We need a six-axis robot arm for the integrators who buy from our catalogue and put it in front of machine tools, presses and pallets. It has to carry 70 kg, gripper included, with the load's centre up to 200 mm ahead of the tool face and 150 mm off its axis. Reach is 2,050 mm from the base axis to the wrist centre. I want at least 140°/s at the base, 100°/s at the shoulder and elbow and 200°/s at the wrist, and repeatability of ±0.1 mm. It must make a full turn on its base, and also throw the forearm over the top to work behind itself. Nothing may drop when the power fails.

It bolts to the floor plates our customers already have, four M20 anchors on a 454 mm square, and takes ISO 9409-1-100-6-M8 tools. Our cabinet supplies 200 V three-phase servo power. Gripper air at 6 bar and 24 V signals should come out near the elbow. Snagged cables are what customers complain about most, so nothing loose between floor and elbow. Halls run from 0 to 45 °C with dust and splashing, so IP54. Keep it under 650 kg, and riggers must be able to set it down in one crane lift.

Plan on 1,200 a year, at a factory cost of about 15,000 dollars without the cabinet. We're a foundry with a machine shop. Two things to watch: nothing much over 800 mm long fits our machining centre, though the big router will take it, and we can't finish gear teeth after hardening.

# The design

**What the shoulder has to hold**

I start with the arm stretched out level. A reach of 2,050 mm can be split as 150 mm from the base axis to the shoulder, 870 mm of upper arm, and a forearm whose wrist centre lies 1,016 mm ahead of the elbow axis and 170 mm above it: 150 + 870 + √(1,016² + 170²) = 2,050 mm. With the load at the brief's offsets, its centre can be 2.30 m from the shoulder axis, so the payload alone asks for 70 × 9.81 × 2.30 = 1,580 N m. I estimate the links at 83 kg at 0.49 m, 67 kg at 0.87 m, 29 kg at 1.45 m and 13 kg at 1.95 m, which adds about 1,600 N m. The shoulder (J2) therefore holds about 3,200 N m.

A parallel linkage could keep the elbow motor low down, but its rods come into line with the arm before the forearm is over the top, so it loses. I accept a plain chain of joints with no balancer and make everything beyond the elbow light.

J2 gets a 22 N m servo straight into a 185:1 cycloidal reducer: 22 × 185 × 0.8 = 3,250 N m rated, 7,000 N m peak. The rated torque is about 50 N m above the hold, too little to count on until the links are weighed, and this decides the wrist. Moving the J5 and J6 motors from the elbow, at 0.87 m, to the wrist, at 1.9 m, would add 2 × 5.3 × 9.81 × 1.03 = 107 N m that J2 hasn't got. All three wrist motors stay in the elbow and drive forward through shafts. The thin margin also decides the metal: base in cast iron, turret and upper arm in ductile iron for stiffness, and every casting from the elbow outwards in aluminium A356.

The base joint (J1) uses the same motor. A 24-tooth pinion on a 96-tooth wheel and a 35:1 reducer give 140:1, and 2,400 N m rated. Payload inertia at full stretch is 70 × 2.45² = 420 kg m²; with links and rotor I estimate 800. The 4,900 N m peak then gives 6 rad/s², so full speed takes about half a second. J1's bearings see J2's 7,000 N m plus some 430 N m of weight standing 150 mm forward. With the arm upright, that peak also pushes the shoulder with about 4 kN, 0.345 m above them, which adds 1,400 N m. The sum reaches the 8,800 N m allowed, so J2's peak must be lowered before release, to a figure still to be worked out.

The elbow (J3) holds about 1,300 N m. A 12 N m motor at 168:1 gives 1,600 N m.

**Cables through the joints, and a stop that steps aside**

If no cable may hang loose, it should cross each joint on its axis. At J1 a steel pipe of 62 mm bore runs up through the hollow reducer, which is why that motor stands 150 mm to one side. J3 is the same: the motor sits 105 mm behind the axis and the bundle passes through a 39 mm bore. A coaxial J3 motor would save a gear pair but block the way.

At J2 I do the reverse. The motor is coaxial, so there is no gear pair and no extra play, and the arm hangs on one side of the turret. The bundle goes round the shoulder in a closed duct and enters the arm on the J2 axis from its free side. Twist is spread over free lengths: more than 1,000 mm for J1, 490 for J2, 830 for J3. Air and signals end at a fitting and a 24-pin socket on the elbow's front.

A fixed stop costs J1 part of its turn. With a finger 22 mm wide and a 25 mm horn at about 295 mm radius, (22 + 25) / 295 rad is 9° lost. So the finger is a dog that swings 33.9° either way on a pin before it lands on the reducer's ring. At peak torque the horn sees 4,900 / 0.295 = 17 kN.

**Three drives down one forearm**

J4 turns the whole forearm through a 2:1 spur pair and 45:1. J5's drive is a 32 mm tube and J6's a 14 mm shaft inside it. The inner shaft turns at 1,690 rpm; held over about 705 mm it would whirl near 3,400 rpm. Mitre gears turn both drives at the wrist, and J6 goes round the tilting joint through three spur gears in a side case.

The load's centre lies √(375² + 150²) = 404 mm from the wrist centre, so J4 and J5 hold 277 N m plus some 10 N m of hand, against 320 rated. J6 holds 70 × 9.81 × 0.15 = 103 N m against 200. J4's bearings carry about 1,050 N m standing still and allow 1,900. J3's whole peak at full stretch could take them past that, so the controller must limit acceleration there to what they allow; the figure is still to be worked out.

The side case hangs on its own bearing, and a shim ground to the measured gap fills its joint to the tilting housing. Without it, the screws would pull the bearing out of line.

Since we can't finish hardened flanks, each spur tooth is cut thin by 0.06 module. At J1 that leaves 0.30 mm of play: 0.30 / 120 / 35 × 2,050 = 0.15 mm at the wrist centre. Bores and pilots can add 0.17 mm of play, which makes it 0.23 mm. The mitre gears are bought ground, and shimmed.

**Thirteen castings and one long arm**

At 1,200 a year, die-casting tools for the ten aluminium castings would weigh on the cost, and the three iron ones can't use them anyway. Our own sand moulds and cores make hollow shapes in both metals. They ask for 1.2° of draft, 3 mm of stock on most milled faces, and covers with walls of 4 to 5 mm. Flat covers are laser-cut steel.

The covers over motors and cables lie on 1 mm rubber gaskets, all but the turret's lid and the J2 motor's hatch. On its gasket, the arm's lower cover would pass the duct with only 1 mm to spare under cap heads, so it has button heads, which leave nearly 3. A gasket also parts a cover from earth. One screw in each is therefore zinc-plated, goes in without thread lock and bites into the cover through a toothed washer. This earth path is measured on every arm.

The upper arm is 152 + 870 + 108 = 1,130 mm long, too long for the machining centre. The router takes off its stock, its seats are ground and its holes drilled in jigs. Its slim beam is about 156 × 108 mm with 9 mm walls, a section modulus near 185,000 mm³. Even J2's whole peak gives 7,000,000 / 185,000 = 38 MPa there.

Spur gears are case-hardened 16MnCr5. Motors, reducers, bearings and seals are bought. Using one motor size for J1 and J2, one for the whole wrist, and the same cross shaft twice keeps variety and cost down.

**Putting it together**

The base gets its pipe, stop block and four M16 lifting eyes. The turret is built with its reducer on the bench, lowered on, and screwed from below. J2's motor enters through a hatch in the turret's tub, then reducer and arm follow. The elbow is built up separately and hung on the arm. The forearm's shafts go in next, and the bench-built wrist slides onto their splines, guided by funnels. Duct, harness and covers come last, and then the base's floor plate, from below while the arm stands on blocks. Each gear room has a grease nipple and an outlet.

**Against the brief**

- Payload at the stated offsets: met standing still at J1 and J3 to J6. In motion it is to be tested, with acceleration limited at full stretch to spare J4's bearings, and J2's peak lowered to spare J1's. J2 at full stretch is to be tested too, with about 3,200 N m against 3,250.
- Reach: met, 2,050 mm.
- Speeds: met by gearing, 160°/s at the base, 120 at shoulder and elbow, 225 at the wrist; the fastest motor turns at 3,730 rpm of 4,000.
- Repeatability: to be tested. J1's gear pair alone can use 0.15 mm of the 0.2 mm band as drawn, and at worst 0.23 mm, more than all of it. So J1's motor must first get a seat on which the play can be set.
- Full turn and over the top: met, ±180° and 185°.
- Power failure: met. Brakes hold 35 × 185 = 6,475 N m at J2, 2,016 at J3 and 540 at each wrist axis, against loads of about 3,200, 1,300 and at most 287.
- Floor, tool face and 200 V supply: met, with 24 mm holes for the M20 anchors on a 454 mm square, six M8 on a 100 mm circle, and 200 V motors.
- Air, signals and covered cables: met. Both outlets are on the elbow's front, and the harness runs inside castings and duct.
- 0 to 45 °C: to be tested, above all J2's motor holding at full stretch.
- IP54: to be tested for motors, plugs and gear rooms, which are sealed. Missed for the spaces round motors and cables. Gaskets close the covers of duct, arm and elbow, the turret's side cover and the connector plate. Porous bronze plugs keep dust out of the tub's drains, and a steel sheet bedded in sealant shuts the base, which would otherwise be open below. But the J2 motor's hatch is screwed along two edges only, and its opening cuts through the rim on which the turret's lid lies. Neither can be sealed like that, and from the tub dust can follow the cables to all the rest. Before release the tub must get a rim that runs right round the hatch and under the lid, and still lets the motor out; then both must get gaskets and earth screws. Closed spaces run hotter, so the 45 °C test has to be run with all of these fitted.
- Mass: met, 560 kg.
- One crane lift: met with the arm folded, no tool, and all four eyes sharing the load. Each eye is rated at 500 kg with slings up to 45°, so any two cover 560 kg.
- Cost: not costed. Own sand castings, shared motors and flat covers serve it, but bought parts and shop hours must be added up against the 15,000 dollars before release.

I know of these weak spots. The J1 stop and the thin front pad of J2 won't take an overrun at full speed and load; dog, pin and block are renewed after a crash. Before release both must be made to absorb such an overrun, and proved by crash tests. The J3 reducer is compact for 1,600 N m, and its maker must confirm it. Thick places in the turret and upper arm may hold small voids, so first castings get cut open. One M16 screw under the base needs a bit on an extension. What I ask for before release is not in the model yet: it still has the present J1 stop and motor seat, J2 peak and pad, tub, hatch and lid.

design.py (build123d, millimetres) builds the pieces and their assembly, and ends with product, the parts list, where each made piece names the folder of its shop programs. Its other words: bodies: what moves as one, the first standing still; joins: how the copies of a body hold; joints: a tree, each at 0 in the pose drawn; stops: copies that meet at the end of a range; couples: gears, screws, belts and cables; followers: pushed along until they touch; cables: drawn only; order: each copy with the way it comes from, and how far; show: about six seconds of the product at work; stands: false if it is held, hung or bolted down; mounted: what a wall, door or bench holds; pushed: stays until it is moved on; yearly: how many are made in a year; spec: the ratings, loads, sizes and flows of such a product; drives: what moves each axis; tools: tool points with their payload; tolerances: datums, sizes and fits that matter, by piece. Part 1 of 5:

FILE: design.py
"""Six-axis industrial robot arm: 70 kg payload, 2050 mm reach.

Each link has its own frame: x forward, y to the robot's left, z up, with the arm upright and the forearm level.
A way such as "+Y" names the side from which a face is seen; its two coordinates are (y, z), (x, z) or (x, y).
"""
import math
from collections import namedtuple
from functools import cache
from itertools import accumulate

from build123d import *


# ---------------------------------------------------------------- kinds of feature
# A round cut: its floor lies at level, and it rises by height along way. cored: the hole that is there before. ring: an O-ring goes in.
Bore = namedtuple("Bore", "way level d height cored at fit frame ring", defaults=(0, (0, 0), False, None, False))
# A flat cut of that width along a line, or round a closed rim. under: it is cut from behind, by a disc.
Facing = namedtuple("Facing", "way level path width height frame under", defaults=(None, False))
# Holes that go in at level. sink: diameter and height of the counterbore or spot face above it. fine: a fine thread's pitch.
Holes = namedtuple("Holes", "way level spots d depth kind sink frame fine", defaults=("plain", None, None, None))
# A turned shape: (diameter, length) steps from z = 0, outside and inside. first, last: the lead-ins at a step's ends, where not the usual.
Turned = namedtuple("Turned", "outside inside", defaults=((),))
Step = namedtuple("Step", "d length first last", defaults=(None, None))
Gear = namedtuple("Gear", "module teeth start width blank keyed", defaults=(True,))
SplineSize = namedtuple("SplineSize", "module teeth run_out")
Mitre = namedtuple("Mitre", "module teeth face spline hub back")
SnapRing = namedtuple("SnapRing", "size groove other_edge thickness")
Motor = namedtuple("Motor", "side flange circle screw pilot shaft reach collar end_screw stack body length rotor")
Reducer = namedtuple("Reducer", "case carrier shaft case_holes carrier_holes shaft_holes case_glands carrier_glands")
# An O-ring's groove: "out" on a pilot, "in" in a bore, "+Z" or "-Z" in a face.
Gland = namedtuple("Gland", "side radius z at", defaults=((0, 0),))


def polar(radius, angle, centre=(0, 0)):
    return centre[0] + radius * math.cos(math.radians(angle)), centre[1] + radius * math.sin(math.radians(angle))


def circle(d, count, start=0, centre=(0, 0)):
    """Evenly spaced spots on a pitch circle."""
    return [polar(d / 2, start + 360 * k / count, centre) for k in range(count)]


def box(u0, u1, v0, v1, r=0):
    return [(u0, v0, r), (u1, v0, r), (u1, v1, r), (u0, v1, r)]


def square(centre, side, r=0):
    return box(centre[0] - side / 2, centre[0] + side / 2, centre[1] - side / 2, centre[1] + side / 2, r)


def grid(us, vs):
    return [(u, v) for u in us for v in vs]


def hub(before, centre, r, after):
    """Corners that lead an outline anticlockwise from one corner round a circle to the next."""
    def touch(p, side):
        return math.degrees(math.atan2(p[1] - centre[1], p[0] - centre[0]) + side * math.acos(r / math.dist(p[:2], centre)))
    start = touch(before, 1)
    step = (touch(after, -1) - start) % 360 / 2
    return [before, *[(*polar(r / math.cos(math.radians(step / 2)), start + step * k, centre), r) for k in (0.5, 1.5)], after]


def length_of(shape):
    return sum(step[1] for step in shape.outside)


def spline_d(spline, height):
    """The diameter so many modules above the pitch circle."""
    return round(spline.module * (spline.teeth + 2 * height), 2)


def splined_end(spline, length, neck=None):
    """Steps of a shaft's end: the spline, and the neck in which the hob runs out."""
    return [Step(spline_d(spline, 1), length, last=0), Step(spline_d(spline, -1.3), neck or spline.run_out)]


def grooved(d, before, ring, after):
    """Steps of a seat with a snap ring's groove; before: from its start to the groove's far wall."""
    width = ring.thickness + 0.1
    return [Step(d, before - width, last=0), Step(ring.groove, width), Step(d, after, first=0)]


def backwards(steps):
    return [Step(d, length, last, first) for d, length, first, last in (Step(*step) for step in reversed(steps))]


def tangent(r, angle, half):
    return [polar(half, angle + side, polar(r, angle)) for side in (90, -90)]


def spot(way, level, u=0, v=0):
    return Vector({"X": (level, u, v), "Y": (u, level, v), "Z": (u, v, level)}[way[-1]])


def normal(way):
    return spot(way, -1 if way[0] == "-" else 1)


def seat(way, level, u=0, v=0):
    """A place on a face, with its z pointing out of it."""
    return Plane(spot(way, level, u, v), spot(way, 0, 1), normal(way)).location


# ---------------------------------------------------------------- axes and pose
J2_AT, UPPER_ARM, J4_RISE, FOREARM, HAND_LENGTH = (150, 565), 870, 170, 1016, 175
POSE = {"J1": -4, "J2": -24, "J3": -73, "J4": 0, "J5": -30, "J6": 0}
# J3 is counted from the upper arm; against the horizontal, with J2, it covers 440 degrees and more.
RANGES = {"J1": (-180, 180), "J2": (-90, 135), "J3": (-80, 185), "J4": (-360, 360), "J5": (-125, 125), "J6": (-360, 360)}

# ---------------------------------------------------------------- shop sizes
DRAFT, STOCK, LEAD_IN, SHEET = 1.2, 3, 0.5, 3.04
SLOPE = math.tan(math.radians(DRAFT))
EDGE_BREAK = 0.3  # the chamfer mill takes it off the open edges of milled faces and holes; they are drawn sharp
CAST_EDGE_BREAK = 0.5  # the same round a casting's faces, whose outline scatters
BOSS_EDGE, DISH_EDGE = 1, 2  # cast rounds on the rims of small bosses, and of the base's dished top
END_MILL, FACE_MILL, DISC_MILL, ROUTER_MILL = 19.05, 63, 60, 9.525
PITCH = {4: 0.7, 5: 0.8, 6: 1, 8: 1.25, 10: 1.5, 12: 1.75, 16: 2}
FINE_PITCH = {8: 1, 10: 1, 12: 1.5, 16: 1.5, 20: 1.5}
TAPER_PLUGS, PLUG_TAPER = {8: (8, 4), 10: (8, 5), 16: (10, 8)}, 16  # DIN 906: length, key
GREASE_WAY = 5
GASKET_THICKNESS, GASKET_SQUEEZED = 1, 0.8
COVER_WALL, COVER_FLANGE, COVER_SEAT = 5, 6, 4  # of the cast covers; the seat is what a spot face leaves of the flange
CAP_HEADS = {4: (7, 3), 5: (8.5, 4), 6: (10, 5), 8: (13, 6), 10: (16, 8), 12: (18, 10), 16: (24, 14)}  # ISO 4762: head, key
KEYS = {12: (4, 4, 2.5), 14: (5, 5, 3), 22: (6, 6, 3.5), 30: (8, 7, 4), 32: (10, 8, 5)}  # DIN 6885: width, height, depth in the shaft
BEARINGS = {"6001": (12, 28, 8), "6202": (15, 35, 11), "6801": (12, 21, 5), "6806": (30, 42, 7), "6808": (40, 52, 7), "6811": (55, 72, 9),
    "6816": (80, 100, 10), "6901": (12, 24, 6), "6906": (30, 47, 9), "6906 open": (30, 47, 9), "69-32": (32, 52, 10)}
# Sealed where they lie dry; C3 where the press fits take up the normal play, and more in J5's second support
BEARING_SUFFIXES = {"6001": " C3", "6202": " C3", "6801": "-2RS C3", "6806": " C3", "6808": " C4", "6901": " C3", "6906": "-2RS C3",
    "6906 open": " C3", "69-32": "-2RS"}
BEARING_FLOAT = 0.4  # end room for an outer ring that slides in its H7 seat
NEEDLE_BEARING_BORE = 14  # shaft diameter, inside the needles
NEEDLE_BEARING_OD = 20  # outside diameter, once pressed in
NEEDLE_BEARING_L = 12  # width
NEEDLE_BEARING_NEEDLE = 2  # needle diameter
NEEDLE_BEARING_N = 19  # needles
NEEDLE_BEARING_WALL = 1.0  # cup wall
RING_12, RING_29 = SnapRing("SW12", 11.4, 14, 1), SnapRing("SW29", 28.2, 32.8, 1.5)  # on shafts
RING_21, RING_35 = SnapRing("SB21", 21.6, 18.1, 1.2), SnapRing("SB35", 36, 31.4, 1.5)  # in bores
SMALL_SPLINE, LARGE_SPLINE, SPLINE_PLAY = SplineSize(0.5, 22, 5), SplineSize(0.8, 35, 8), 0.02  # involute, centred on the flanks
RAMP, RING_LEAD_IN = 30, 1  # a lead-in for a lip or an O-ring slopes so many degrees
SEAL_OVERSIZE = 0.2  # DIN 3760
# Of the module, off each tooth. A spur pair has 0.30 (J1), 0.24 (J3) or 0.18 mm of play as hobbed, of which bores and pilots take up to
# 0.17, 0.14 or 0.12 and the quench 0.11, 0.08 or 0.05. The mitre gears are ground and shimmed.
BACKLASH, MITRE_BACKLASH = 0.06, 0.02
# The spur gears' flanks are not honed after case-hardening

# ---------------------------------------------------------------- motors and gears
LARGE_MOTOR = Motor(174, 18, 200, 12, 114.3, 32, 58, 8, 8, 115, 195, 240, 96)
MEDIUM_MOTOR = Motor(130, 14, 145, 8, 110, 22, 40, 6, 6, 105, 165, 200, 72)
SMALL_MOTOR = Motor(90, 10, 100, 6, 50, 14, 30, 5, 5, 80, 125, 150, 50)
J1_PINION = Gear(2.5, 24, 31, 22, Turned([(48, 31), (65, 22)], [(32, 53)]))
J1_WHEEL = Gear(2.5, 96, 0, 20, Turned([(245, 20)], [(80, 20)]), False)
J3_PINION = Gear(2, 21, 20, 17, Turned([(35, 20), (46, 17)], [(22, 37)]))
J3_WHEEL = Gear(2, 84, 0, 16, Turned([(172, 16)], [(55, 16)]), False)
J4_PINION = Gear(1.5, 30, 54, 13, Turned([(26, 54), (48, 13)], [(14, 67)]))
J5_PINION = Gear(1.5, 30, 36, 13, Turned([(26, 36), (48, 13)], [(14, 49)]))
J6_PINION = Gear(1.5, 20, 15, 13, Turned([(25, 15), (33, 13)], [(14, 28)]))
J4_WHEEL = Gear(1.5, 60, 0, 12, Turned([(93, 12)], [(41.99, 10.1), (38, 1.9)]), False)
J5_WHEEL = Gear(1.5, 60, 0, 12, Turned([(93, 12), (44, 5)], [(29.97, 17)]))
J6_WHEEL = Gear(1.5, 40, 0, 12, Turned([(63, 12), (26, 6)], [(12, 18)]))
CROSS_SHAFT_Y = 15.2  # the transfer gear is cut on its shaft
TRANSFER_GEAR = Gear(1.5, 20, 54.8, 12, Turned([*splined_end(SMALL_SPLINE, 6), Step(12.01, 40.8, first=0.3), (15, 3), (33, 12)]), False)
IDLER_GEAR = Gear(1.5, 34, 0, 17, Turned([(54, 17)], [(31, 2), *backwards(grooved(34.99, 4, RING_35, 11))]), False)
LARGE_MITRE, SMALL_MITRE = Mitre(2, 28, 9, LARGE_SPLINE, 42, 42), Mitre(2, 18, 7, SMALL_SPLINE, 19, 26)
LARGE_MITRE_CUTS = [LARGE_MITRE_DISH := Bore("-Z", 26, 35, 5), Bore("+Z", 37.5, 30, 4.5, fit=True)]
PINION_JOURNAL = Turned([(14.03, 12), (16, 4), (12.01, 7.5)])  # carries the far end of the J4 and of the J5 pinion
PINION_JOURNAL_JIG = [Holes("-Z", 0, [(0, 0)], 5.5, length_of(PINION_JOURNAL))]
J1_WHEEL_SCREWS = Holes("+Z", 13, circle(100, 6), 6.6, 13, sink=(11, 7))
J3_WHEEL_SCREWS = Holes("+Z", 10, circle(72, 6), 5.5, 10, sink=(9.5, 6))
J4_WHEEL_SCREWS = Holes("+Z", 6, circle(60, 4, 45), 5.5, 6, sink=(9.5, 6))


def centres(a, b):
    return a.module * (a.teeth + b.teeth) / 2


J1_MOTOR_ANGLE, J3_MOTOR_ANGLE = 233, 180
J1_MOTOR_AT = polar(centres(J1_PINION, J1_WHEEL), J1_MOTOR_ANGLE)
J3_MOTOR_AT = polar(centres(J3_PINION, J3_WHEEL), J3_MOTOR_ANGLE)
J4_AT = (0, J4_RISE)
WRIST_DRIVES = {"J4": (J4_PINION, J4_WHEEL, 45), "J5": (J5_PINION, J5_WHEEL, 135), "J6": (J6_PINION, J6_WHEEL, 270)}
WRIST_MOTORS_AT = {axis: polar(centres(pinion, wheel), angle, J4_AT) for axis, (pinion, wheel, angle) in WRIST_DRIVES.items()}
IDLER_X = centres(TRANSFER_GEAR, IDLER_GEAR)
LAY_X = 2 * IDLER_X

# ---------------------------------------------------------------- screw circles of the reducers
J1_CASE_SPOTS, J1_CARRIER_SPOTS = circle(398, 24, 7.5), circle(270, 12, 15)
J2_CASE_SPOTS, J2_CLUSTERS = circle(292, 16, 11.25), (30, 150, 270)
J2_SMALL_SPOTS = [polar(112, middle + 13 * k) for middle in J2_CLUSTERS for k in range(-2, 3)]
J2_LARGE_SPOTS = [polar(87, middle + 11 * k) for middle in J2_CLUSTERS for k in (-1, 1)]
J3_CASE_SPOTS, J3_CARRIER_SPOTS = circle(218, 10, 18), circle(144, 16, 11.25)
J4_CASE_SPOTS, J4_CARRIER_SPOTS = circle(182, 12, 15), circle(108, 8, 22.5)
J5_CASE_SPOTS, J5_CAP_SPOTS = circle(165, 12, 15), circle(136, 6)
J5_CARRIER_SPOTS = [polar(56, side * angle) for side in (1, -1) for angle in (22, 39, 56, 84, 101, 118)]
J6_CASE_SPOTS, J6_CARRIER_SPOTS = circle(118, 8, 22.5), circle(79, 12, 15)
J1_DOWEL, J2_DOWEL, J3_DOWEL, J4_DOWEL, J6_DOWEL = [(100, 0)], [polar(100, 200)], [(55, 0)], [(54, 0)], [(23, 0)]
ROOT_DOWEL, WRIST_DOWEL, GEAR_CASE_DOWELS = [(72, 0)], [(53, 0)], grid([36], (-31, 31))
J1_PORTS, J2_PORTS, J3_PORTS = [(0, -152)], [polar(95, -45), polar(95, 60)], [polar(78, 157.5)]  # grease ways through the carriers
J4_PORTS, J5_PORTS = [(-35, 0)], circle(49, 3, 90)
DOWEL_D, DOWEL_LENGTH, CORD, THIN_CORD, GROOVE_DEPTH, GROOVE_WIDTH = 6, 14, 3, 1.5, 2.4, 4


def dowel_hole(way, level, spots):
    return Holes(way, level, spots, DOWEL_D, DOWEL_LENGTH / 2 + 1, "reamed")


def clocking_hole(way, level, spots, depth=DOWEL_LENGTH / 2 + 1):
    """Where a pilot centres the joint, the dowel's free end has a little play."""
    return Holes(way, level, spots, DOWEL_D + 0.3, depth)


def earth_point(way, level, at, stock=2):
    """A tapped boss, faced and masked from the paint"""
    return Holes(way, level, [at], 6, 11, "tapped", (16, stock))


def retainer_holes(way, level, spots, sink=None):
    """For screws whose washers lap over a bearing's outer ring"""
    return Holes(way, level, spots, 5, 10, "tapped", sink)


def cover_screws(way, joint, spots, d=10):
    """Spot faces for the heads of a cast cover's screws."""
    return Holes(way, joint + COVER_SEAT, spots, 5.5, 0, sink=(d, COVER_FLANGE - COVER_SEAT))


def pitch_of(holes):
    return holes.fine or PITCH[holes.d]


def plug_port(way, level, spots, d=8):
    """The fine thread in which a taper plug wedges tight."""
    return Holes(way, level, spots, d, TAPER_PLUGS[d][0] + 3, "tapped", fine=FINE_PITCH[d])


def grease_way(port, depth, d=GREASE_WAY):
    """The drilling that leads on from a port."""
    return Holes(port.way, port.level, port.spots, d, depth)


def port_glands(z, spots):
    return [Gland("+Z", 5.5, z, at) for at in spots]


def moved(spots, by):
    return [(u + by[0], v + by[1]) for u, v in spots]


def flipped(spots):
    return [(u, -v) for u, v in spots]


# Reducers: half sections (radius, z), with z = 0 at the face by which the case is mounted. Insides
J3_INPUT, J3_OUTPUT = -32, 78  # the faces for the centre wheel and for the arm
J1_REDUCER = Reducer(
    [(165, 0), (211.95, 0), (211.95, 15), (186, 15), (186, 95), (165, 95), (165, 70), (155, 70), (155, 36), (165, 36)],
    [(58.05, 8), (164.95, 8), (164.95, 35.95), (154.95, 35.95), (154.95, 70.05), (164.95, 70.05), (164.95, 102), (52, 102), (52, 89),
        (35.2, 89), (35.2, 44.05), (50.05, 44.05), (50.05, 33.95), (43.05, 33.95), (43.05, 30.05), (58.05, 30.05)],
    [(36.5, -44), (40, -44), (40, -8), (58, -8), (58, 30), (43, 30), (43, 34), (50, 34), (50, 44), (36.5, 44)],
    [Holes("+Z", 15, J1_CASE_SPOTS, 12, 15)], [Holes("+Z", 102, J1_CARRIER_SPOTS, 16, 27, "tapped"), clocking_hole("+Z", 102, J1_DOWEL),
        Holes("+Z", 102, flipped(J1_PORTS), GREASE_WAY, 94)],
    [Holes("-Z", -8, J1_WHEEL_SCREWS.spots, 6, 14, "tapped")], [Gland("-Z", 181.5, 0)],
    [Gland("in", 35, 70), *port_glands(102, flipped(J1_PORTS))])
J2_REDUCER = Reducer(
    [(123, -7), (133.95, -7), (133.95, 0), (158, 0), (158, 26), (134, 26), (134, 92), (123, 92), (123, 62), (113, 62), (113, 28),
        (123, 28)],
    [(25.05, 0), (122.95, 0), (122.95, 27.95), (112.95, 27.95), (112.95, 62.05), (122.95, 62.05), (122.95, 102), (25.05, 102)],
    [(16, -25), (25, -25), (25, 86), (4.5, 86), (4.5, 27), (16, 27)],
    [Holes("+Z", 26, J2_CASE_SPOTS, 14.5, 26)],
    [Holes("+Z", 102, flipped(J2_SMALL_SPOTS), 10, 22, "tapped"), Holes("+Z", 102, flipped(J2_LARGE_SPOTS), 16, 27, "tapped"),
        dowel_hole("+Z", 102, flipped(J2_DOWEL)), Holes("+Z", 102, flipped(J2_PORTS), GREASE_WAY, 102)], [],
    [Gland("out", 134, -3.5)], [Gland("+Z", 68.5, 102), *port_glands(102, flipped(J2_PORTS))])
J3_REDUCER = Reducer(  # 106 long: its ends lie in the elbow and in the arm's hub
    [(88, -28), (97.96, -28), (97.96, 0), (120, 0), (120, 18), (98, 18), (98, 72), (88, 72), (88, 47), (82, 47), (82, -3), (88, -3)],
    [(42.05, -26), (87.95, -26), (87.95, -3.05), (81.95, -3.05), (81.95, 47.05), (87.95, 47.05), (87.95, J3_OUTPUT), (22.7, J3_OUTPUT),
        (22.7, 10.05), (36.05, 10.05), (36.05, 0.95), (30.05, 0.95), (30.05, -2.95), (42.05, -2.95)],
    [(23.5, -60), (27.5, -60), (27.5, J3_INPUT), (42, J3_INPUT), (42, -3), (30, -3), (30, 1), (36, 1), (36, 10), (23.5, 10)],
    [Holes("+Z", 18, J3_CASE_SPOTS, 12, 18)],
    [Holes("+Z", J3_OUTPUT, J3_CARRIER_SPOTS, 10, 19, "tapped"), clocking_hole("+Z", J3_OUTPUT, J3_DOWEL),
        Holes("+Z", J3_OUTPUT, flipped(J3_PORTS), GREASE_WAY, 104)],
    [Holes("-Z", J3_INPUT, J3_WHEEL_SCREWS.spots, 5, 12, "tapped")], [Gland("out", 98, -4)],
    [Gland("in", 22.5, 66), *port_glands(J3_OUTPUT, flipped(J3_PORTS))])
J4_REDUCER = Reducer(
    [(68, -12), (74.96, -12), (74.96, 0), (98, 0), (98, 13), (84, 13), (84, 57), (68, 57), (68, 36), (62, 36), (62, 10), (68, 10)],
    [(25.05, -8), (67.95, -8), (67.95, 9.95), (61.95, 9.95), (61.95, 36.05), (67.95, 36.05), (67.95, 63), (25.05, 63), (25.05, 30.05),
        (30.05, 30.05), (30.05, 17.95), (25.05, 17.95)],
    [(18, -66), (20.98, -66), (20.98, -63), (36, -63), (36, -49), (25, -49), (25, 18), (30, 18), (30, 30), (25, 30), (25, 55), (18, 55)],
    [Holes("+Z", 13, J4_CASE_SPOTS, 7, 13)], [Holes("+Z", 63, J4_CARRIER_SPOTS, 8, 18, "tapped"), dowel_hole("+Z", 63, J4_DOWEL),
        Holes("+Z", 63, J4_PORTS, GREASE_WAY, 71)],
    [Holes("-Z", -63, J4_WHEEL_SCREWS.spots, 5, 14, "tapped")], [Gland("out", 75, -6)], [Gland("+Z", 41.5, 63)])
J5_REDUCER = Reducer(
    [(67, -36), (74.96, -36), (74.96, 0), (89, 0), (89, 10), (75, 10), (75, 24), (61, 24), (61, 20.5), (17.05, 20.5), (17.05, 17.5),
        (61, 17.5), (61, 8), (56, 8), (56, -14), (67, -14)],
    [(17.05, -45), (30.99, -45), (30.99, -38), (66.95, -38), (66.95, -14.05), (55.95, -14.05), (55.95, 8.05), (60.95, 8.05), (60.95, 17),
        (30, 17), (30, 15), (17.05, 15), (17.05, 4.05), (21.05, 4.05), (21.05, -6.05), (17.05, -6.05)],
    [(0, -65.5), (14.3, -65.5), (14.8, -65), (14.8, -63.6), (14.1, -63.6), (14.1, -62), (14.8, -62), (14.8, -50), (15, -49.8), (15, -46),
        (17, -46), (17, -6), (21, -6), (21, 4), (17, 4), (17, 20), (0, 20)],
    [Holes("+Z", 10, J5_CASE_SPOTS, 7, 10), Holes("+Z", 24, J5_CAP_SPOTS, 4, 9, "tapped"), Holes("+Z", 20.5, J5_PORTS, GREASE_WAY, 3)],
    [Holes("-Z", -38, J5_CARRIER_SPOTS, 8, 15, "tapped"), Holes("-Z", -45, J5_PORTS, GREASE_WAY, 60)], [],
    [Gland("+Z", 51.5, 21)], [Gland("out", 31, -41.5)])
J6_REDUCER = Reducer(
    [(8.05, -12), (30.98, -12), (30.98, 0), (68, 0), (68, 34), (66, 36), (48, 36), (48, 24), (45, 24), (45, 14), (48, 14), (48, 5),
        (8.05, 5)],
    [(12.05, 6), (47.95, 6), (47.95, 13.95), (44.95, 13.95), (44.95, 24.05), (47.95, 24.05), (47.95, 39), (0, 39), (0, 30.05),
        (12.05, 30.05)],
    [(0, -26), (5.5, -26), (6, -25.5), (6, -14), (8, -14), (8, 5.05), (12, 5.05), (12, 30), (0, 30)],
    [Holes("+Z", 26, J6_CASE_SPOTS, 7, 26, sink=(11, 10)), Holes("+Z", 5, circle(44, 3), 6, 17),
        J6_OUTLET := plug_port("-X", -68, [(0, 27)]), grease_way(J6_OUTLET, 21)],
    [Holes("+Z", 39, J6_CARRIER_SPOTS, 6, 11, "tapped"), dowel_hole("+Z", 39, J6_DOWEL)],
    [Holes("-Z", -26, [(0, 0)], 4, 11, "tapped")], [Gland("out", 31, -6)], [])
J2_INPUT_KEYWAY, J5_INPUT_SPLINE, J6_INPUT_SPLINE = (32, -25, 27), (LARGE_SPLINE, -65.5, -50.2), (SMALL_SPLINE, -26, -15)  # from z, to z

# ---------------------------------------------------------------- base
BASE_FRONT, BASE_REAR, BASE_HALF, BASE_TOP, BASE_WALL, FOOT_HEIGHT = 260, -275, 275, 168, 16, 30
NOTCH_FRONT, NOTCH_REAR, NOTCH_SIDE, EYE_SEAT, ANCHOR_PITCH = 188, -198, 180, 132, 454  # the stop dog passes over the eyes
DISH_D, CORNER_RISE = 570, 7
BASE_SIDE = [(BASE_FRONT, NOTCH_SIDE, 14), (NOTCH_FRONT, NOTCH_SIDE, 25), (NOTCH_FRONT, BASE_HALF, 14), (NOTCH_REAR, BASE_HALF, 14),
    (NOTCH_REAR, NOTCH_SIDE, 25), (BASE_REAR, NOTCH_SIDE, 14)]
BASE_PLAN = BASE_SIDE + [(x, -y, r) for x, y, r in reversed(BASE_SIDE)]
PANEL = Pos(BASE_REAR - 1, 0, 85) * Rot(0, -90, 0) * Rot(0, 0, 90)  # the connector plate's seat
PANEL_SPOTS = grid((-150, 24, 150), (-60, 60))
PANEL_SHEET = 4.76
SOCKETS_AT, BATTERY_AT, AIR_INLET_AT = [(-66, -32), (-66, 32)], (90, 0), (28, 0)
SOCKET_PITCHES, SOCKET_ROWS = (130, 103), (-16, 16)  # housings 24B for power and 16B for signals, so that the leads can't be swapped
BATTERY_SPOTS = grid((-40, 40), (-36, 36))
# Lift without a tool, folded to J1 0, J2 -35, J3 -73, J5 -30, by all four eyes: a four-leg sling with an equaliser, legs of 2.5 m
# or more, padded where they touch, within 20 degrees of upright. The collars are seated, and the rings stand across the base.
EYE_THREAD, EYE_SHANK, EYE_COLLAR, EYE_COLLAR_HEIGHT, EYE_OUTER, EYE_INNER, EYE_HEIGHT = 16, 27, 35, 12, 63, 35, 62  # DIN 580 M16
EYE_HOLES = Holes("+Z", EYE_SEAT, grid((162, -172), (-246, 246)), EYE_THREAD, EYE_SHANK + 4, "tapped", (EYE_COLLAR + 3, STOCK))
EYE_BOSS, EYE_BOSS_DEPTH, EYE_STEP_BACK = 40, 42, 108
STOP_BLOCK_SPOTS, J1_PIPE_SPOTS, J3_PIPE_SPOTS = grid((-258, -231), (-17, 17)), circle(86, 4, 45), circle(62, 4, 45)
CLAMP_PITCH, CLAMP_WIDTH, CLAMP_HEIGHT, CLAMP_SHEET, CLAMP_BEND, CLAMP_STRIP, CLAMP_LENGTH = 60, 38, 34, 1.52, 2, 16, 74
GUIDE_BORE = 28  # a bundle turns and slides in it
BASE_CLAMP_X, BASE_CLAMP_Z, STOP_BLOCK_SEAT = -100, 70, 163
BASE_CLAMPS_Y = (38, -38)  # for the arm's bundle and for the turret's
BASE_GUIDES = grid([70], (205, -205))  # they hold the bundles' slack loops off the floor
STOP_BLOCK_X, STOP_BLOCK_WIDTH, STOP_BLOCK_HEIGHT = (-308, -218), 60, 55  # its pocket in the base takes the side load
STOP_FOOT, HORN_X, HORN_WIDTH = 18, -282, 25
STOP_POCKET = (STOP_BLOCK_WIDTH + 0.3 - END_MILL) / 2
# A thin sheet closes the base from below, in a recess that keeps it and its screws' heads off the floor
FLOOR_SEAT = 6
FLOOR_SIDE = [(253, 182, 14), (190, 182, 12), (190, 268, 14), (-200, 268, 14), (-200, 182, 12), (-268, 182, 14)]
FLOOR_PLAN = FLOOR_SIDE + [(x, -y, r) for x, y, r in reversed(FLOOR_SIDE)]
FLOOR_HOLES = Holes("-Z", FLOOR_SEAT, grid((215, -235), (-172, 172)) + grid((180, -190), (-225, 225)), 5, 13, "tapped")
BASE_CUTS = [
    Facing("-Z", 0, box(BASE_REAR + 28, BASE_FRONT - 28, 28 - BASE_HALF, BASE_HALF - 28, 10), FACE_MILL, STOCK),
    Facing("-Z", 0, box(BASE_REAR + 74, BASE_FRONT - 74, 78 - BASE_HALF, BASE_HALF - 78, 10), FACE_MILL, STOCK),
    J1_CARRIER_SCREWS := Holes("-Z", 140, J1_CARRIER_SPOTS, 17.5, 28, sink=(28, STOCK)),
    Bore("+Z", BASE_TOP + 4, 364, STOCK, 64),
    Bore("+Z", BASE_TOP, 330, 4, 64, fit=True),
    Bore("+Z", 136, 70, 32, 64, fit=True),
    *[Facing("+Z", STOP_BLOCK_SEAT, box(-272, -217, -half, half, 1), END_MILL, 5) for half in (STOP_POCKET / 3, STOP_POCKET)],
    Holes("+Z", BASE_TOP, J1_PIPE_SPOTS, 5, 12, "tapped"),
    Holes("+Z", STOP_BLOCK_SEAT, STOP_BLOCK_SPOTS, 10, 20, "tapped"),
    Holes("+Z", BASE_TOP, J1_PORTS, GREASE_WAY, 11),
    ANCHOR_HOLES := Holes("+Z", FOOT_HEIGHT - 2, [p[:2] for p in square((-5, 0), ANCHOR_PITCH)], 24, FOOT_HEIGHT - 2,
        sink=(44, STOCK)),  # for M20 anchors
    EYE_HOLES,
    dowel_hole("+Z", BASE_TOP, J1_DOWEL),
]
BASE_JIG = [Holes("+Z", -GASKET_SQUEEZED, PANEL_SPOTS, 5, 11, "tapped", frame=PANEL),
    *[Holes("-Z", BASE_CLAMP_Z, circle(CLAMP_PITCH, 2, 90, at), 5, 13, "tapped") for at in grid([BASE_CLAMP_X], BASE_CLAMPS_Y) + BASE_GUIDES],
    BASE_EARTH := earth_point("-Z", 126, (-135, 0)),
    J1_OUTLET := plug_port("-Y", -271.6, [(0, 152)], 16),  # old grease leaves under the reducer
    grease_way(J1_OUTLET, 125, 14),
    EARTH_STRAP := Holes("+Y", BASE_HALF - 0.8, [(-152, 40)], 8, 10, "tapped")]  # for the user's earth strap
STOP_BLOCK_CUTS = [
    *[Facing("+Z", STOP_FOOT, [(x, -36), (x, 36)], FACE_MILL, STOP_BLOCK_HEIGHT - STOP_FOOT) for x in (-215, HORN_X + FACE_MILL / 2)],
    *[Facing("+Z", STOP_FOOT, grid((-320, -270), [side * (HORN_WIDTH + END_MILL) / 2]), END_MILL, STOP_BLOCK_HEIGHT - STOP_FOOT)
        for side in (1, -1)],
    STOP_BLOCK_SCREWS := Holes("+Z", 7.5, STOP_BLOCK_SPOTS, 11, 7.5, sink=(18, 10.5)),
]
# The horn swings the dog until a wing's heel lies flat on the reducer's ring. The finger then laps it by 20; no wing reaches its path.
DOG_X, DOG_Z, DOG_PLATE, DOG_SWING, DOG_BORE, DOG_PIN_SPOTS = 238, 197, 19.05, 33.9, 25, [(0, -27), (0, 27)]
DOG_SIDE = [(72, 9, 6), (24, 15, 10), (-2, 32, 10), (-2, 70, 8), (-22.2, 70, 2), (-28, 55.7, 3), (-22, 47, 6), (-32, 14, 20)]
DOG_OUTLINE = DOG_SIDE + [(x, -y, r) for x, y, r in reversed(DOG_SIDE)]

# ---------------------------------------------------------------- turret
J1_SEAT, FLANGE_D, FLANGE_Z, DRUM_D, DECK, J1_MOTOR_SEAT = 270, 445, (264, 286), 356, 330, 339
J1_BEARING_SEAT, J1_SEAL_SEAT = 311, 325  # the bearing lies below the hole of the J1 motor's inner screw
J1_BEARING_FACE = J1_BEARING_SEAT - BEARINGS["6816"][2]
CHEEK_R, CHEEK_BACK, J2_SEAT, J2_MOTOR_SEAT, TUB_END, TUB_WALL = 168, -15, 17, -16, -285, 10
TUB_SIDE = [(258, 448, 20), (258, 720, 20), (-248, 720, 20), (-248, 420, 30), (-208, 322, 20), (160, 322, 30)]
TUB_PLAN = [(300, J2_SEAT, 0), (-139, J2_SEAT, 0), (-300, -110, 0), (-300, -145, 0), (-130, TUB_END, 0), (300, TUB_END, 0)]
RIM_SLOPE = 12
RIM = Pos(0, 0, 606) * Rot(0, -RIM_SLOPE, 0)
LID_EDGE, LID_ARCH, LID_STRIP = -20, [(43, -5), (65, 37, 8), (202, 24, 8), (228, -5)], 6  # the arch clears the J2 motor
LID_PLAN = [(257, LID_EDGE, 8), (-178, LID_EDGE, 30), (-248, -72, 30), (-248, -190, 30), (-132, -284, 30), (257, -284, 22)]
LID_HEIGHT = 48
LID_SPOTS = [(248, -60), (248, -240), (30, -275), (-100, -275), (-239, -175), (-239, -85)]
SIDE_COVER_AT, SIDE_COVER_SPOTS = (-84, 470), grid((-42.5, 42.5), (-57.5, 57.5))
HATCH_SPOTS = [(-100, 36), (-100, -40), (-100, -100), (-15, -100), (70, -100)]  # the J2 motor is drawn out through a hatch
BUFFER_Y, BUFFER_D, BUFFER_HEIGHT, REAR_BUFFER_HEIGHT, REAR_BUFFER_SEAT = 48, 58, 10, 30, 580
COLUMN_FACE, COLUMN_X = 44, (-136, -32)  # a hollow column leads the rear buffer's blow down into the drum
DRUM_PORT_ANGLES, TUNNEL_END = (32, 72, 162), 59
DRUM_PORTS = [polar(160, angle) for angle in DRUM_PORT_ANGLES]  # two vents and the inlet of the J1 gear room
FRONT_BUFFER = Pos(J2_AT[0], BUFFER_Y, J2_AT[1]) * Rot(0, 72, 0) * Pos(250, 0, -BUFFER_HEIGHT)
REAR_BUFFER = Pos(-90, BUFFER_Y, REAR_BUFFER_SEAT)
DUCT_FOOT_SPOTS = [(2, 92), (2, 140), (-124, 90), (-124, 110)]
TUB_CLAMP = Pos(72, -82, 378) * Rot(0, 0, 48)
TURRET_CUTS = [
    Bore("-Z", FLANGE_Z[0], FLANGE_D + 10, STOCK, 256),
    Facing("-Z", FLANGE_Z[0], [(DOG_X, -100), (DOG_X, 100)], FACE_MILL, STOCK),
    Bore("-Z", FLANGE_Z[0] + 11, DOG_BORE, 11, 0, (DOG_X, 0), True),
    Bore("-Z", J1_SEAT, 424, 6, 256, fit=True),
    Bore("-Z", J1_BEARING_FACE, 130, STOCK, 68),
    Bore("-Z", J1_BEARING_SEAT + BEARING_FLOAT, 100, 10 + BEARING_FLOAT, 68, fit=True),
    Bore("-Z", J1_SEAL_SEAT, 90, J1_SEAL_SEAT - J1_BEARING_SEAT - BEARING_FLOAT, 68, fit=True),
    Bore("-Z", 345, 74, 20, 68),
    Holes("-Z", J1_SEAT, J1_CASE_SPOTS, 10, 19, "tapped"),
    Holes("-Z", J1_SEAT, DRUM_PORTS[:2], 8, 26), Holes("-Z", J1_SEAT, DRUM_PORTS[2:], GREASE_WAY, 26),
    Holes("-Z", FLANGE_Z[0], moved(DOG_PIN_SPOTS, (DOG_X, 0)), 12, 23, "tapped"),
    Facing("+Z", J1_MOTOR_SEAT, square(J1_MOTOR_AT, 116, 1), FACE_MILL, STOCK),
    Bore("+Z", J1_MOTOR_SEAT - 5, LARGE_MOTOR.pilot, 5, 76, J1_MOTOR_AT, True),
    Facing("+Z", DECK, [(-140, 112), (16, 112)], FACE_MILL, STOCK),
    Facing("+Z", DECK, [(-130, 150), (0, 150)], FACE_MILL, STOCK),
    Bore("+Y", J2_SEAT, 2 * CHEEK_R + 4, STOCK, 250, J2_AT),
    Bore("+Y", J2_SEAT - 7.5, 268, 7.5, 250, J2_AT, True, ring=True),
    Holes("+Y", J2_SEAT, moved(J2_CASE_SPOTS, J2_AT), 12, 22, "tapped"),
    Facing("-Y", J2_MOTOR_SEAT, square(J2_AT, 116, 1), FACE_MILL, STOCK),
    Bore("-Y", J2_MOTOR_SEAT + 5, LARGE_MOTOR.pilot, 5, 76, J2_AT, True),
    Facing("+Z", 0, [(242, -47.5, 2), (-170, -47.5, 2), (-235, -85, 2), (-235, -180, 2), (-125, -268, 2), (242, -268, 2)], FACE_MILL, STOCK,
        RIM),
    Holes("+Z", 0, LID_SPOTS, 5, 12, "tapped", frame=RIM),
]
TURRET_JIG = [
    Holes("+Z", DECK, DUCT_FOOT_SPOTS, 10, 15, "tapped"),
    Holes("+Z", J1_MOTOR_SEAT, circle(LARGE_MOTOR.circle, 4, 45, J1_MOTOR_AT), 12, 20, "tapped"),
    Holes("-Y", J2_MOTOR_SEAT, circle(LARGE_MOTOR.circle, 4, 45, J2_AT), 12, 15, "tapped"),
    HATCH_HOLES := Holes("-Y", TUB_END, moved(HATCH_SPOTS, J2_AT), 5, 12, "tapped"),
    SIDE_COVER_HOLES := Holes("+Y", COLUMN_FACE, moved(SIDE_COVER_SPOTS, SIDE_COVER_AT), 5, 12, "tapped"),
    *[Holes("+Z", 0, [(0, 0)], 8, 13, "tapped", frame=place) for place in (FRONT_BUFFER, REAR_BUFFER)],
    TURRET_EARTH := earth_point("-Y", CHEEK_BACK - 4, (53, J2_AT[1]), 0.4),
    J1_VENTS := plug_port("+Z", DECK + STOCK, DRUM_PORTS[:2], 16), grease_way(J1_VENTS, 40, 8),
    J1_GREASE := Holes("+Z", DECK + STOCK, DRUM_PORTS[2:], 6, 10, "tapped"), grease_way(J1_GREASE, 40),
    COLUMN_MOUNTS := Holes("+Y", COLUMN_FACE, grid([-125], (362, 392)), 5, 11, "tapped"),  # for the user's brackets
    Holes("+Z", 0, circle(CLAMP_PITCH, 2), 5, 13, "tapped", frame=TUB_CLAMP),
    DRAIN_HOLES := Holes("+Z", 338, [(-190, -72), (140, -130)], 6, 16, "reamed"),  # the tub's drains
]
J1_PIPE = Turned([(69.96, 30), (100, 6), Step(69.96, 166, last=2)], [(62, 202)])
J1_PIPE_SCREWS = Holes("+Z", 36, J1_PIPE_SPOTS, 5.5, 6)
J3_PIPE = Turned([Step(44.96, 166, first=1.8), (76, 6)], [(39, 172)])
J3_PIPE_SCREWS = Holes("+Z", length_of(J3_PIPE), J3_PIPE_SPOTS, 5.5, 6)
J1_PIPE_TRACK, J3_PIPE_TRACK = (172, 192), (3, 18)  # hardened under the seals
DOG_PIN = Turned([(DOG_BORE - 0.6, 19.8), (32, 35.2), (76, 12), (DOG_BORE - 0.02, 10)])
DOG_PIN_CUTS = [
    *[Facing("+Z", 54, [(side * (20 + END_MILL / 2), y) for y in (-42, 42)], END_MILL, 13) for side in (1, -1)],
    Holes("+Z", 67, DOG_PIN_SPOTS, 13, 12),
]
DOG_PIN_JIG = [Holes("-Z", 0, [(0, 0)], 8, 12, "tapped")]

# ---------------------------------------------------------------- cable duct beside the shoulder
DUCT_MOUTH, DUCT_BOSS, DUCT_BACK, DUCT_FACE, DUCT_CROWN = 65, 249.5, 257, 285, 45
DUCT_FOOT, DUCT_FOOT_SEAT = 14, 12.5  # thick, and what the spot faces leave
V_RING_SEAT, V_RING_HEIGHT, V_RING_WIDTH = 92, 6, 9  # V-ring VA-90 as fitted: on the duct's spigot, with its lip in the arm
V_RING_TRACK = DUCT_BOSS - V_RING_WIDTH
DUCT_SIDE = [(-112, DECK, 22), *hub((-2, DECK, 24), J2_AT, 66, (-72, 416, 30)), (-112, 398, 22)]
DUCT_SPOTS = [polar(59, 45, J2_AT), polar(59, -35, J2_AT), polar(59, 135, J2_AT), (104, 440), (34, 372), (-70, 337), (-62, 417), (24, 510)]
DUCT_CLAMP = Pos(-5, DUCT_BACK + 10, 412) * Rot(0, 45, 0) * Rot(-90, 0, 0)
DUCT_CUTS = [
    Facing("+Y", DUCT_FACE, DUCT_SIDE, FACE_MILL, STOCK),
    Holes("+Y", DUCT_FACE, DUCT_SPOTS, 5, 12, "tapped"),
    *[Facing("-Z", DECK, [(x, 50), (x, 175)], FACE_MILL, STOCK) for x in (-112, -61, -10)],
]
DUCT_JIG = [DUCT_SCREWS := Holes("+Z", DECK + DUCT_FOOT_SEAT, DUCT_FOOT_SPOTS, 11, DUCT_FOOT_SEAT, sink=(18, DUCT_FOOT - DUCT_FOOT_SEAT)),
    Holes("+Z", 0, circle(CLAMP_PITCH, 2), 5, 12, "tapped", frame=DUCT_CLAMP)]
DUCT_COVER_CUTS = [Facing("-Y", DUCT_FACE, DUCT_SIDE, FACE_MILL, STOCK), Holes("-Y", DUCT_FACE, DUCT_SPOTS, 5.5, COVER_FLANGE),
    DUCT_COVER_SCREWS := cover_screws("+Y", DUCT_FACE, DUCT_SPOTS)]

# ---------------------------------------------------------------- upper arm
J3_AT, ARM_WALL = (0, UPPER_ARM), 9
LOW_HUB_R, TOP_HUB_R, BEAM_HALF, BEAM_END = 152, 108, 78, 114
ARM_INSIDE, LOW_HUB_SEAT, LOW_HUB_WEB, TOP_HUB_FACE, TOP_HUB_WEB, ARM_PARTING, ARM_FACE = 58, 119, 143, 152, 200, 187, 247
J3_SEAT, TOP_HUB_RECESS = 108, 199
TOP_HUB_SEAT = J3_SEAT + J3_OUTPUT
BEAM_SIDE = [(BEAM_HALF, BEAM_END, 12), (BEAM_HALF, 645, 150), *hub((TOP_HUB_R, 765, 80), J3_AT, TOP_HUB_R, (-TOP_HUB_R, 765, 80)),
    (-BEAM_HALF, 645, 150), (-BEAM_HALF, BEAM_END, 12)]
HAUNCH_SIDE = hub((-62, 360, 10), (0, 0), LOW_HUB_R, (62, 360, 10))
ARM_SWEEP = [(ARM_INSIDE, 140, 60), (138, 385, 500), (138, 690, 6), (TOP_HUB_FACE - STOCK, 702, 6)]  # the inner face, (y, z)
LOW_COVER_Z, LOW_COVER_SPOTS = 191, grid((-61, 61), (-63, 63))
TOP_COVER_SPOTS = [(side * x, z) for side in (1, -1) for x, z in (polar(98, 70), polar(98, 22), (97, -55), (63, -115), (91, -113))]
TOP_COVER_OUTLINE = [(98, -125, 8), *hub((105, -98, 30), (0, 0), 105, (-105, -98, 30)), (-98, -125, 8)]
ARM_CLAMP, ARM_GUIDE = (188, 225), (204, 777)  # (y, z) of their seats
ARM_LUG = [(50, 182, 4), (75, 182, 4), (113, 273, 6), (50, 288, 6)]
LUG_RIBS_Z = (187, ARM_CLAMP[1], 272)
ARM_BUFFER = Pos(-97.5, 174, 724) * Rot(0, -104, 0) * Rot(DRAFT, 0, 0)  # on the arm's back, where the elbow's lug lands past +185
ARM_EARS = [(126, -55), (-126, -55)]
ARM_MARKS = [seat("+Y", 0, *at) * Rot(0, 0, angle) * Pos(r - 0.5 - (ARM_PARTING - y) * SLOPE, 0, y) * Rot(0, 90 + DRAFT, 0)
    for at, r, angle, y in (((0, 0), LOW_HUB_R, 195, 64), (J3_AT, TOP_HUB_R, 200, 158))]
ARM_GATE, COVER_LAND = box(-18, 18, UPPER_ARM + TOP_HUB_R + 3, UPPER_ARM + TOP_HUB_R + 6, 1), 32

ARM_CUTS = [
    Bore("-Y", LOW_HUB_SEAT - 4, 254, STOCK, 238),
    Bore("-Y", LOW_HUB_SEAT, 246, 4, 116, fit=True),
    clocking_hole("-Y", LOW_HUB_SEAT, J2_DOWEL),
    Facing("+Y", ARM_FACE, square((0, LOW_COVER_Z), 124, 2), COVER_LAND, STOCK),
    Bore("+Y", ARM_FACE, 134, STOCK, 90),
    Bore("+Y", V_RING_TRACK, V_RING_SEAT + 20, ARM_FACE - V_RING_TRACK, 90),
    J2_SMALL_SCREWS := Holes("+Y", LOW_HUB_WEB - 2, J2_SMALL_SPOTS, 11, 0, sink=(18, STOCK)),
    Holes("-Y", LOW_HUB_SEAT, J2_SMALL_SPOTS, 11, 22),
    J2_LARGE_SCREWS := Holes("+Y", LOW_HUB_WEB - 2, J2_LARGE_SPOTS, 17.5, 22, sink=(26, STOCK)),
    Bore("-Y", TOP_HUB_FACE, 250, STOCK, 190, J3_AT),
    Bore("-Y", TOP_HUB_SEAT - 4, TOP_HUB_RECESS, TOP_HUB_SEAT - 4 - TOP_HUB_FACE, 192, J3_AT),
    Bore("-Y", TOP_HUB_SEAT - 4, 184, STOCK, 169, J3_AT),
    Bore("-Y", TOP_HUB_SEAT, 176, 4, 0, J3_AT, True),
    Bore("-Y", TOP_HUB_WEB + 4, 45, TOP_HUB_WEB + 4 - TOP_HUB_SEAT, 0, J3_AT, True),
    dowel_hole("-Y", TOP_HUB_SEAT, moved(J3_DOWEL, J3_AT)),
    Facing("+Y", ARM_FACE, hub((91, UPPER_ARM - 113, 2), J3_AT, 93, (-91, UPPER_ARM - 113, 2)), COVER_LAND, STOCK),
    *[Facing(way, TOP_HUB_WEB, ARM_GATE, ROUTER_MILL, 48) for way in ("-Y", "+Y")],  # the flat where the gate was
    Bore("+Y", TOP_HUB_WEB, 84, STOCK, 45, J3_AT),
    J3_CARRIER_SCREWS := Holes("+Y", TOP_HUB_WEB, moved(J3_CARRIER_SPOTS, J3_AT), 11, TOP_HUB_WEB - TOP_HUB_SEAT, sink=(18, STOCK)),
]
ARM_JIG = [
    Holes("+Y", ARM_FACE, moved(LOW_COVER_SPOTS, (0, LOW_COVER_Z)) + moved(TOP_COVER_SPOTS, J3_AT), 5, 12, "tapped"),
    Holes("+Y", TOP_HUB_WEB, moved(J3_PIPE_SPOTS, J3_AT), 5, 16, "tapped"),
    *[Holes("+Y", y, circle(CLAMP_PITCH, 2, 0, (0, z)), 5, 13, "tapped") for y, z in (ARM_CLAMP, ARM_GUIDE)],
    Holes("+Y", ARM_PARTING + 2, ARM_EARS, 10, 16, "tapped"),
    ARM_EARTH := earth_point("+Y", 194, (36, 149)),
    ARM_MOUNTS := Holes("+Y", ARM_FACE - 1, grid((-29, 29), [287]), 5, 11, "tapped"),  # for the user's brackets
    J3_GREASE := Holes("+Y", TOP_HUB_WEB + 2, moved(J3_PORTS, J3_AT), 6, 19, "tapped"),
    J2_GREASE := Holes("+Y", LOW_HUB_WEB, J2_PORTS[:1], 6, 27, "tapped"),
    J2_OUTLET := plug_port("+Y", LOW_HUB_WEB, J2_PORTS[1:]), grease_way(J2_OUTLET, 26),
    Holes("+Z", 0, [(0, 0)], 8, 13, "tapped", frame=ARM_BUFFER),
]

# ---------------------------------------------------------------- elbow
ELBOW_HALF, ELBOW_WALL, J3_MOTOR_SEAT, J4_SEAT, WRIST_MOTOR_SEAT, ELBOW_FRONT = 125, 10, 33, 185, 50, 132
J3_ROOM_FLOOR, J3_BEARING_SEAT, J3_SEAL_SEAT = 57, 48, 39.5
HOOD_SLOPE = 39
HOOD = Pos(60, 0, 277) * Rot(0, -HOOD_SLOPE, 0)
ELBOW_SIDE = [(114, 288, 12), (-221, 288, 12), (-221, -25, 60), (-180, -102, 60), (-58, -128, 150), (54, -128, 110), (129, -54, 110),
    (129, 62, 20), (114, 92, 20)]
ELBOW_CHEEK = [(112, 286, 10), (-219, 286, 10), (-219, 12, 10), (-128, 58, 20), (-66, 132, 90), (62, 132, 90), (112, 92, 10)]
ELBOW_BEVEL = Plane((57, -38, -91), z_dir=(0.5, -0.33, -0.8))  # the lower front falls away on the far side
ELBOW_LUG, ELBOW_LUG_END, J3_BUFFER = [(123.5, 103.5, 6), (183, 79, 8), (177, 132, 10), (127, 150, 6)], 188, (50, 12)
ELBOW_BUFFER = Pos(153, 162, 77.2) * Rot(0, 202, 0) * Pos(0, 0, -J3_BUFFER[1])
ELBOW_CLAMP = Pos(0, 8, -CLAMP_HEIGHT / 2)
PINION_ENDS = {axis: WRIST_MOTOR_SEAT + SMALL_MOTOR.collar + length_of(WRIST_DRIVES[axis][0].blank) for axis in ("J4", "J5")}
GEAR_ROOM_BACK, BEARING_PLATE_SPOTS = 68, circle(76, 2)
J6_BEARING_SEAT = GEAR_ROOM_BACK - BEARINGS["6901"][2]  # a slim bearing, between the inner screws of the J4 and J5 motors
HOOD_SIDE = [(-14, 0), (-124, 110, 14), (-175, 114, 14), (-282, 0)]  # on the sloping joint
HOOD_HALF, HOOD_FLANGE = 109, box(-358, 10, -ELBOW_HALF, ELBOW_HALF, 10)
HOOD_SPOTS = grid((-40, -180, -320), (-119.5, 119.5)) + grid((-7, -351), (-60, 60))
J3_COVER_SEAT, J3_COVER_HEIGHT, J3_COVER_SPOTS = -128, 52, circle(190, 6, 30)
ELBOW_PADS = Holes("+Z", 293, grid([94], (-70, 70)), 8, 11, "tapped")
TOOL_SOCKET_AT, AIR_OUTLET_AT = (8, -28), (-34, -28)
ELBOW_CUTS = [
    J3_FACE := Bore("+Y", J3_SEAT, 250, STOCK, 178),
    Bore("+Y", J3_SEAT - 30, 196, 30, 178, fit=True, ring=True),
    Bore("+Y", J3_ROOM_FLOOR, 100, STOCK, 42),
    Bore("+Y", J3_BEARING_SEAT - BEARING_FLOAT, 72, J3_ROOM_FLOOR - J3_BEARING_SEAT + BEARING_FLOAT, 42, fit=True),
    Bore("+Y", J3_SEAL_SEAT, 62, J3_BEARING_SEAT - BEARING_FLOAT - J3_SEAL_SEAT, 42, fit=True),
    Bore("+Y", J3_SEAL_SEAT - 5.5, 48, 5.5, 42),
    Holes("+Y", J3_SEAT, J3_CASE_SPOTS, 10, 20, "tapped"),
    Bore("-Y", J3_COVER_SEAT, 214, STOCK, 170, J3_MOTOR_AT),
    Facing("-Y", J3_MOTOR_SEAT, square(J3_MOTOR_AT, 72, 1), FACE_MILL, STOCK),
    Bore("-Y", J3_MOTOR_SEAT + 5, MEDIUM_MOTOR.pilot, 5, 44, J3_MOTOR_AT, True),
    Bore("-Y", J3_MOTOR_SEAT + 53, 50, 48, 44, J3_MOTOR_AT),
    Holes("-Y", J3_COVER_SEAT, moved(J3_COVER_SPOTS, J3_MOTOR_AT), 5, 15, "tapped"),
    Facing("+Z", 0, box(-350, 0, -110, 110, 2), FACE_MILL, STOCK, HOOD),
    Holes("+Z", 0, HOOD_SPOTS, 5, 12, "tapped", frame=HOOD),
    Bore("+X", J4_SEAT, 212, STOCK, 144, J4_AT),
    Bore("+X", 150, 150, 35, 144, J4_AT, True, ring=True),
    Bore("+X", GEAR_ROOM_BACK, 92, STOCK, 0, J4_AT),
    Bore("+X", J6_BEARING_SEAT, 23.99, GEAR_ROOM_BACK - J6_BEARING_SEAT, 0, J4_AT, True),
    Bore("+X", J6_BEARING_SEAT - 3.5, 21, 3.5, 0, J4_AT),
    BEARING_PLATE_HOLES := retainer_holes("+X", GEAR_ROOM_BACK, moved(BEARING_PLATE_SPOTS, J4_AT)),
    Holes("+X", J4_SEAT, moved(J4_CASE_SPOTS, J4_AT), 6, 19, "tapped"),
    *[Facing("-X", WRIST_MOTOR_SEAT, square(at, side, 1), END_MILL, STOCK) for at in WRIST_MOTORS_AT.values() for side in (38, 68)],
    *[Bore("-X", 73, SMALL_MOTOR.pilot, 23, 44, at, True) for at in WRIST_MOTORS_AT.values()],
    *[Bore("-X", end + 15, 28, 12, 0, WRIST_MOTORS_AT[axis], True) for axis, end in PINION_ENDS.items()],
]
ELBOW_JIG = [
    Holes("-Y", J3_MOTOR_SEAT, circle(MEDIUM_MOTOR.circle, 4, 45, J3_MOTOR_AT), 8, 14, "tapped"),
    Holes("-X", WRIST_MOTOR_SEAT, [p for at in WRIST_MOTORS_AT.values() for p in circle(SMALL_MOTOR.circle, 4, 45, at)], 6, 12, "tapped"),
    Holes("+X", ELBOW_FRONT, [TOOL_SOCKET_AT], 20, 28, "tapped", fine=FINE_PITCH[20]),
    Holes("+X", ELBOW_FRONT, [AIR_OUTLET_AT], 12, 28, "tapped", fine=FINE_PITCH[12]),
    Holes("+Z", 0, [(0, 0)], 8, 13, "tapped", frame=ELBOW_BUFFER),
    Holes("+Z", 0, circle(CLAMP_PITCH, 2), 5, 13, "tapped", frame=ELBOW_CLAMP),
    ELBOW_MOUNTS := Holes("+Y", ELBOW_HALF, grid([71], (175, 215)), 5, 11, "tapped"),  # for the user's brackets
    J3_OUTLET := plug_port("-Z", -126.3, [(-12, 73)]), grease_way(J3_OUTLET, 40),
    ELBOW_PADS,
    ELBOW_EARTH := earth_point("-X", WRIST_MOTOR_SEAT - 3, (-85, 130)),
    J4_NIPPLE := Holes("+Y", 106, [(142, J4_RISE + 10)], 6, 30, "tapped"),
    J4_ROOM_OUTLET := plug_port("-Y", -110, [(138, J4_RISE)]), grease_way(J4_ROOM_OUTLET, 18),
    ELBOW_FRONT_MOUNT := Holes("+X", ELBOW_FRONT, [(32, -48)], 5, 11, "tapped"),  # for a clip on the tool's leads
]
HOOD_CUTS = [Facing("-Z", 0, box(x, -12, -104, 104, 2), FACE_MILL, STOCK)
    for x in (-332, -285)] + [Holes("-Z", 0, HOOD_SPOTS, 5.5, COVER_FLANGE), HOOD_SCREWS := cover_screws("+Z", 0, HOOD_SPOTS, 12)]
J3_COVER_CUTS = [Bore("-Z", 0, 212, STOCK, 160), Holes("-Z", 0, J3_COVER_SPOTS, 5.5, COVER_FLANGE),
    J3_COVER_SCREWS := cover_screws("+Z", 0, J3_COVER_SPOTS)]

# ---------------------------------------------------------------- forearm
ADAPTER_X, ROOT_X, ROOT_SEAT, ROOT_D, NECK_SEAT, WRIST_X, WRIST_D = 244, 292, 308, 164, 843, 866, 126
ROOT_ANGLES = [15 + 30 * k for k in range(12)]
ROOT_SPOTS = [polar(72, angle) for angle in ROOT_ANGLES]
WRIST_SPOTS = [polar(53, 45 + 90 * k + 17 * j) for k in range(4) for j in (-1, 0, 1)]
FOREARM_ROWS = [(306, 61, 61, 59), (370, 60, 54, 46), (440, 61, 52, 40), (735, 60, 51, 38), (775, 56, 51, 44), (845, 55, 55, 46)]  # x, half width, half height, corner
FOREARM_WALL, FOREARM_PADS, PAD_TOP = 8, (380, 720), 61
BACK_STOCK, BACK_CHAMFER = 1.5, 2  # cast on the flanges' backs; facing the screws' seats leaves a broken edge
FOREARM_CUTS = [
    Bore("-X", ROOT_X, ROOT_D + 8, STOCK, 90),
    Bore("-X", ROOT_X + 6, 128, 6, 90, fit=True),
    *[Facing("+X", ROOT_SEAT, tangent(94.5, angle, 64), DISC_MILL, STOCK, under=True) for angle in ROOT_ANGLES],
    Holes("-X", ROOT_X, ROOT_SPOTS, 9, ROOT_SEAT - ROOT_X),
    Bore("+X", WRIST_X, WRIST_D + 8, STOCK, 68),
    Bore("+X", WRIST_X - 16, 84, 16, 68, fit=True),
    *[Facing("-X", NECK_SEAT, tangent(r, start + 90 * k, 60), DISC_MILL, STOCK, under=True) for r, start in ((74, 45), (85.5, 0))
        for k in range(4)],  # past the scoops, and past the ribs
    Holes("+X", WRIST_X, WRIST_SPOTS, 9, WRIST_X - NECK_SEAT),
    clocking_hole("-X", ROOT_X, ROOT_DOWEL),
    clocking_hole("+X", WRIST_X, WRIST_DOWEL),
]
FOREARM_JIG = [Holes("+Z", PAD_TOP, grid(FOREARM_PADS, (-25, 0, 25)), 6, 10, "tapped")]
ADAPTER = Turned([(ROOT_D, 48), (127.9, 4)], [(136, 4), (38, 2), (45, 8), (51.99, 10), (122, 28)])
ADAPTER_CUTS = [J4_CARRIER_SCREWS := Holes("+Z", 24, J4_CARRIER_SPOTS, 9, 20), Holes("+Z", 48, ROOT_SPOTS, 8, 22, "tapped"),
    dowel_hole("+Z", 48, ROOT_DOWEL), clocking_hole("+Z", 24, J4_DOWEL, 20),
    ADAPTER_RETAINERS := retainer_holes("+Z", 24, circle(68, 2, 90))]
ADAPTER_JIG = [J4_OUTLET := plug_port("-X", -ROOT_D / 2, [(0, 16)]), grease_way(J4_OUTLET, 48),  # from beyond the J4 reducer
    Holes("-Z", 4, J4_PORTS, GREASE_WAY, 15)]
# Shafts: where they start along the forearm, and their keys (middle from the shaft's start, length)
J5_TUBE_X, J5_TUBE_KEY, J5_TUBE_TRACK = 92, (8.7, 16), (153, 178)
J5_TUBE = Turned([(30.01, 27), Step(31.99, 628, last=1.5), *backwards(splined_end(LARGE_SPLINE, 25))],
    [(20, 5), (18, 669), (19.98, 14)])
J6_SHAFT_X, J6_SHAFT_KEY, J6_SHAFT_TRACK = J6_BEARING_SEAT - 2.5, (20.5, 14), (30, 44)
J6_SHAFT = Turned([*grooved(12.01, 2.5, RING_12, 9), (12.035, 18), Step(13.97, 695, 0.3, 1.2), *backwards(splined_end(SMALL_SPLINE, 18))])
J5_PINION_SHAFT_X, J6_PINION_SHAFT_X, COUPLING_SPLINE, COUPLING_NECK = 831, 809, 14, 8
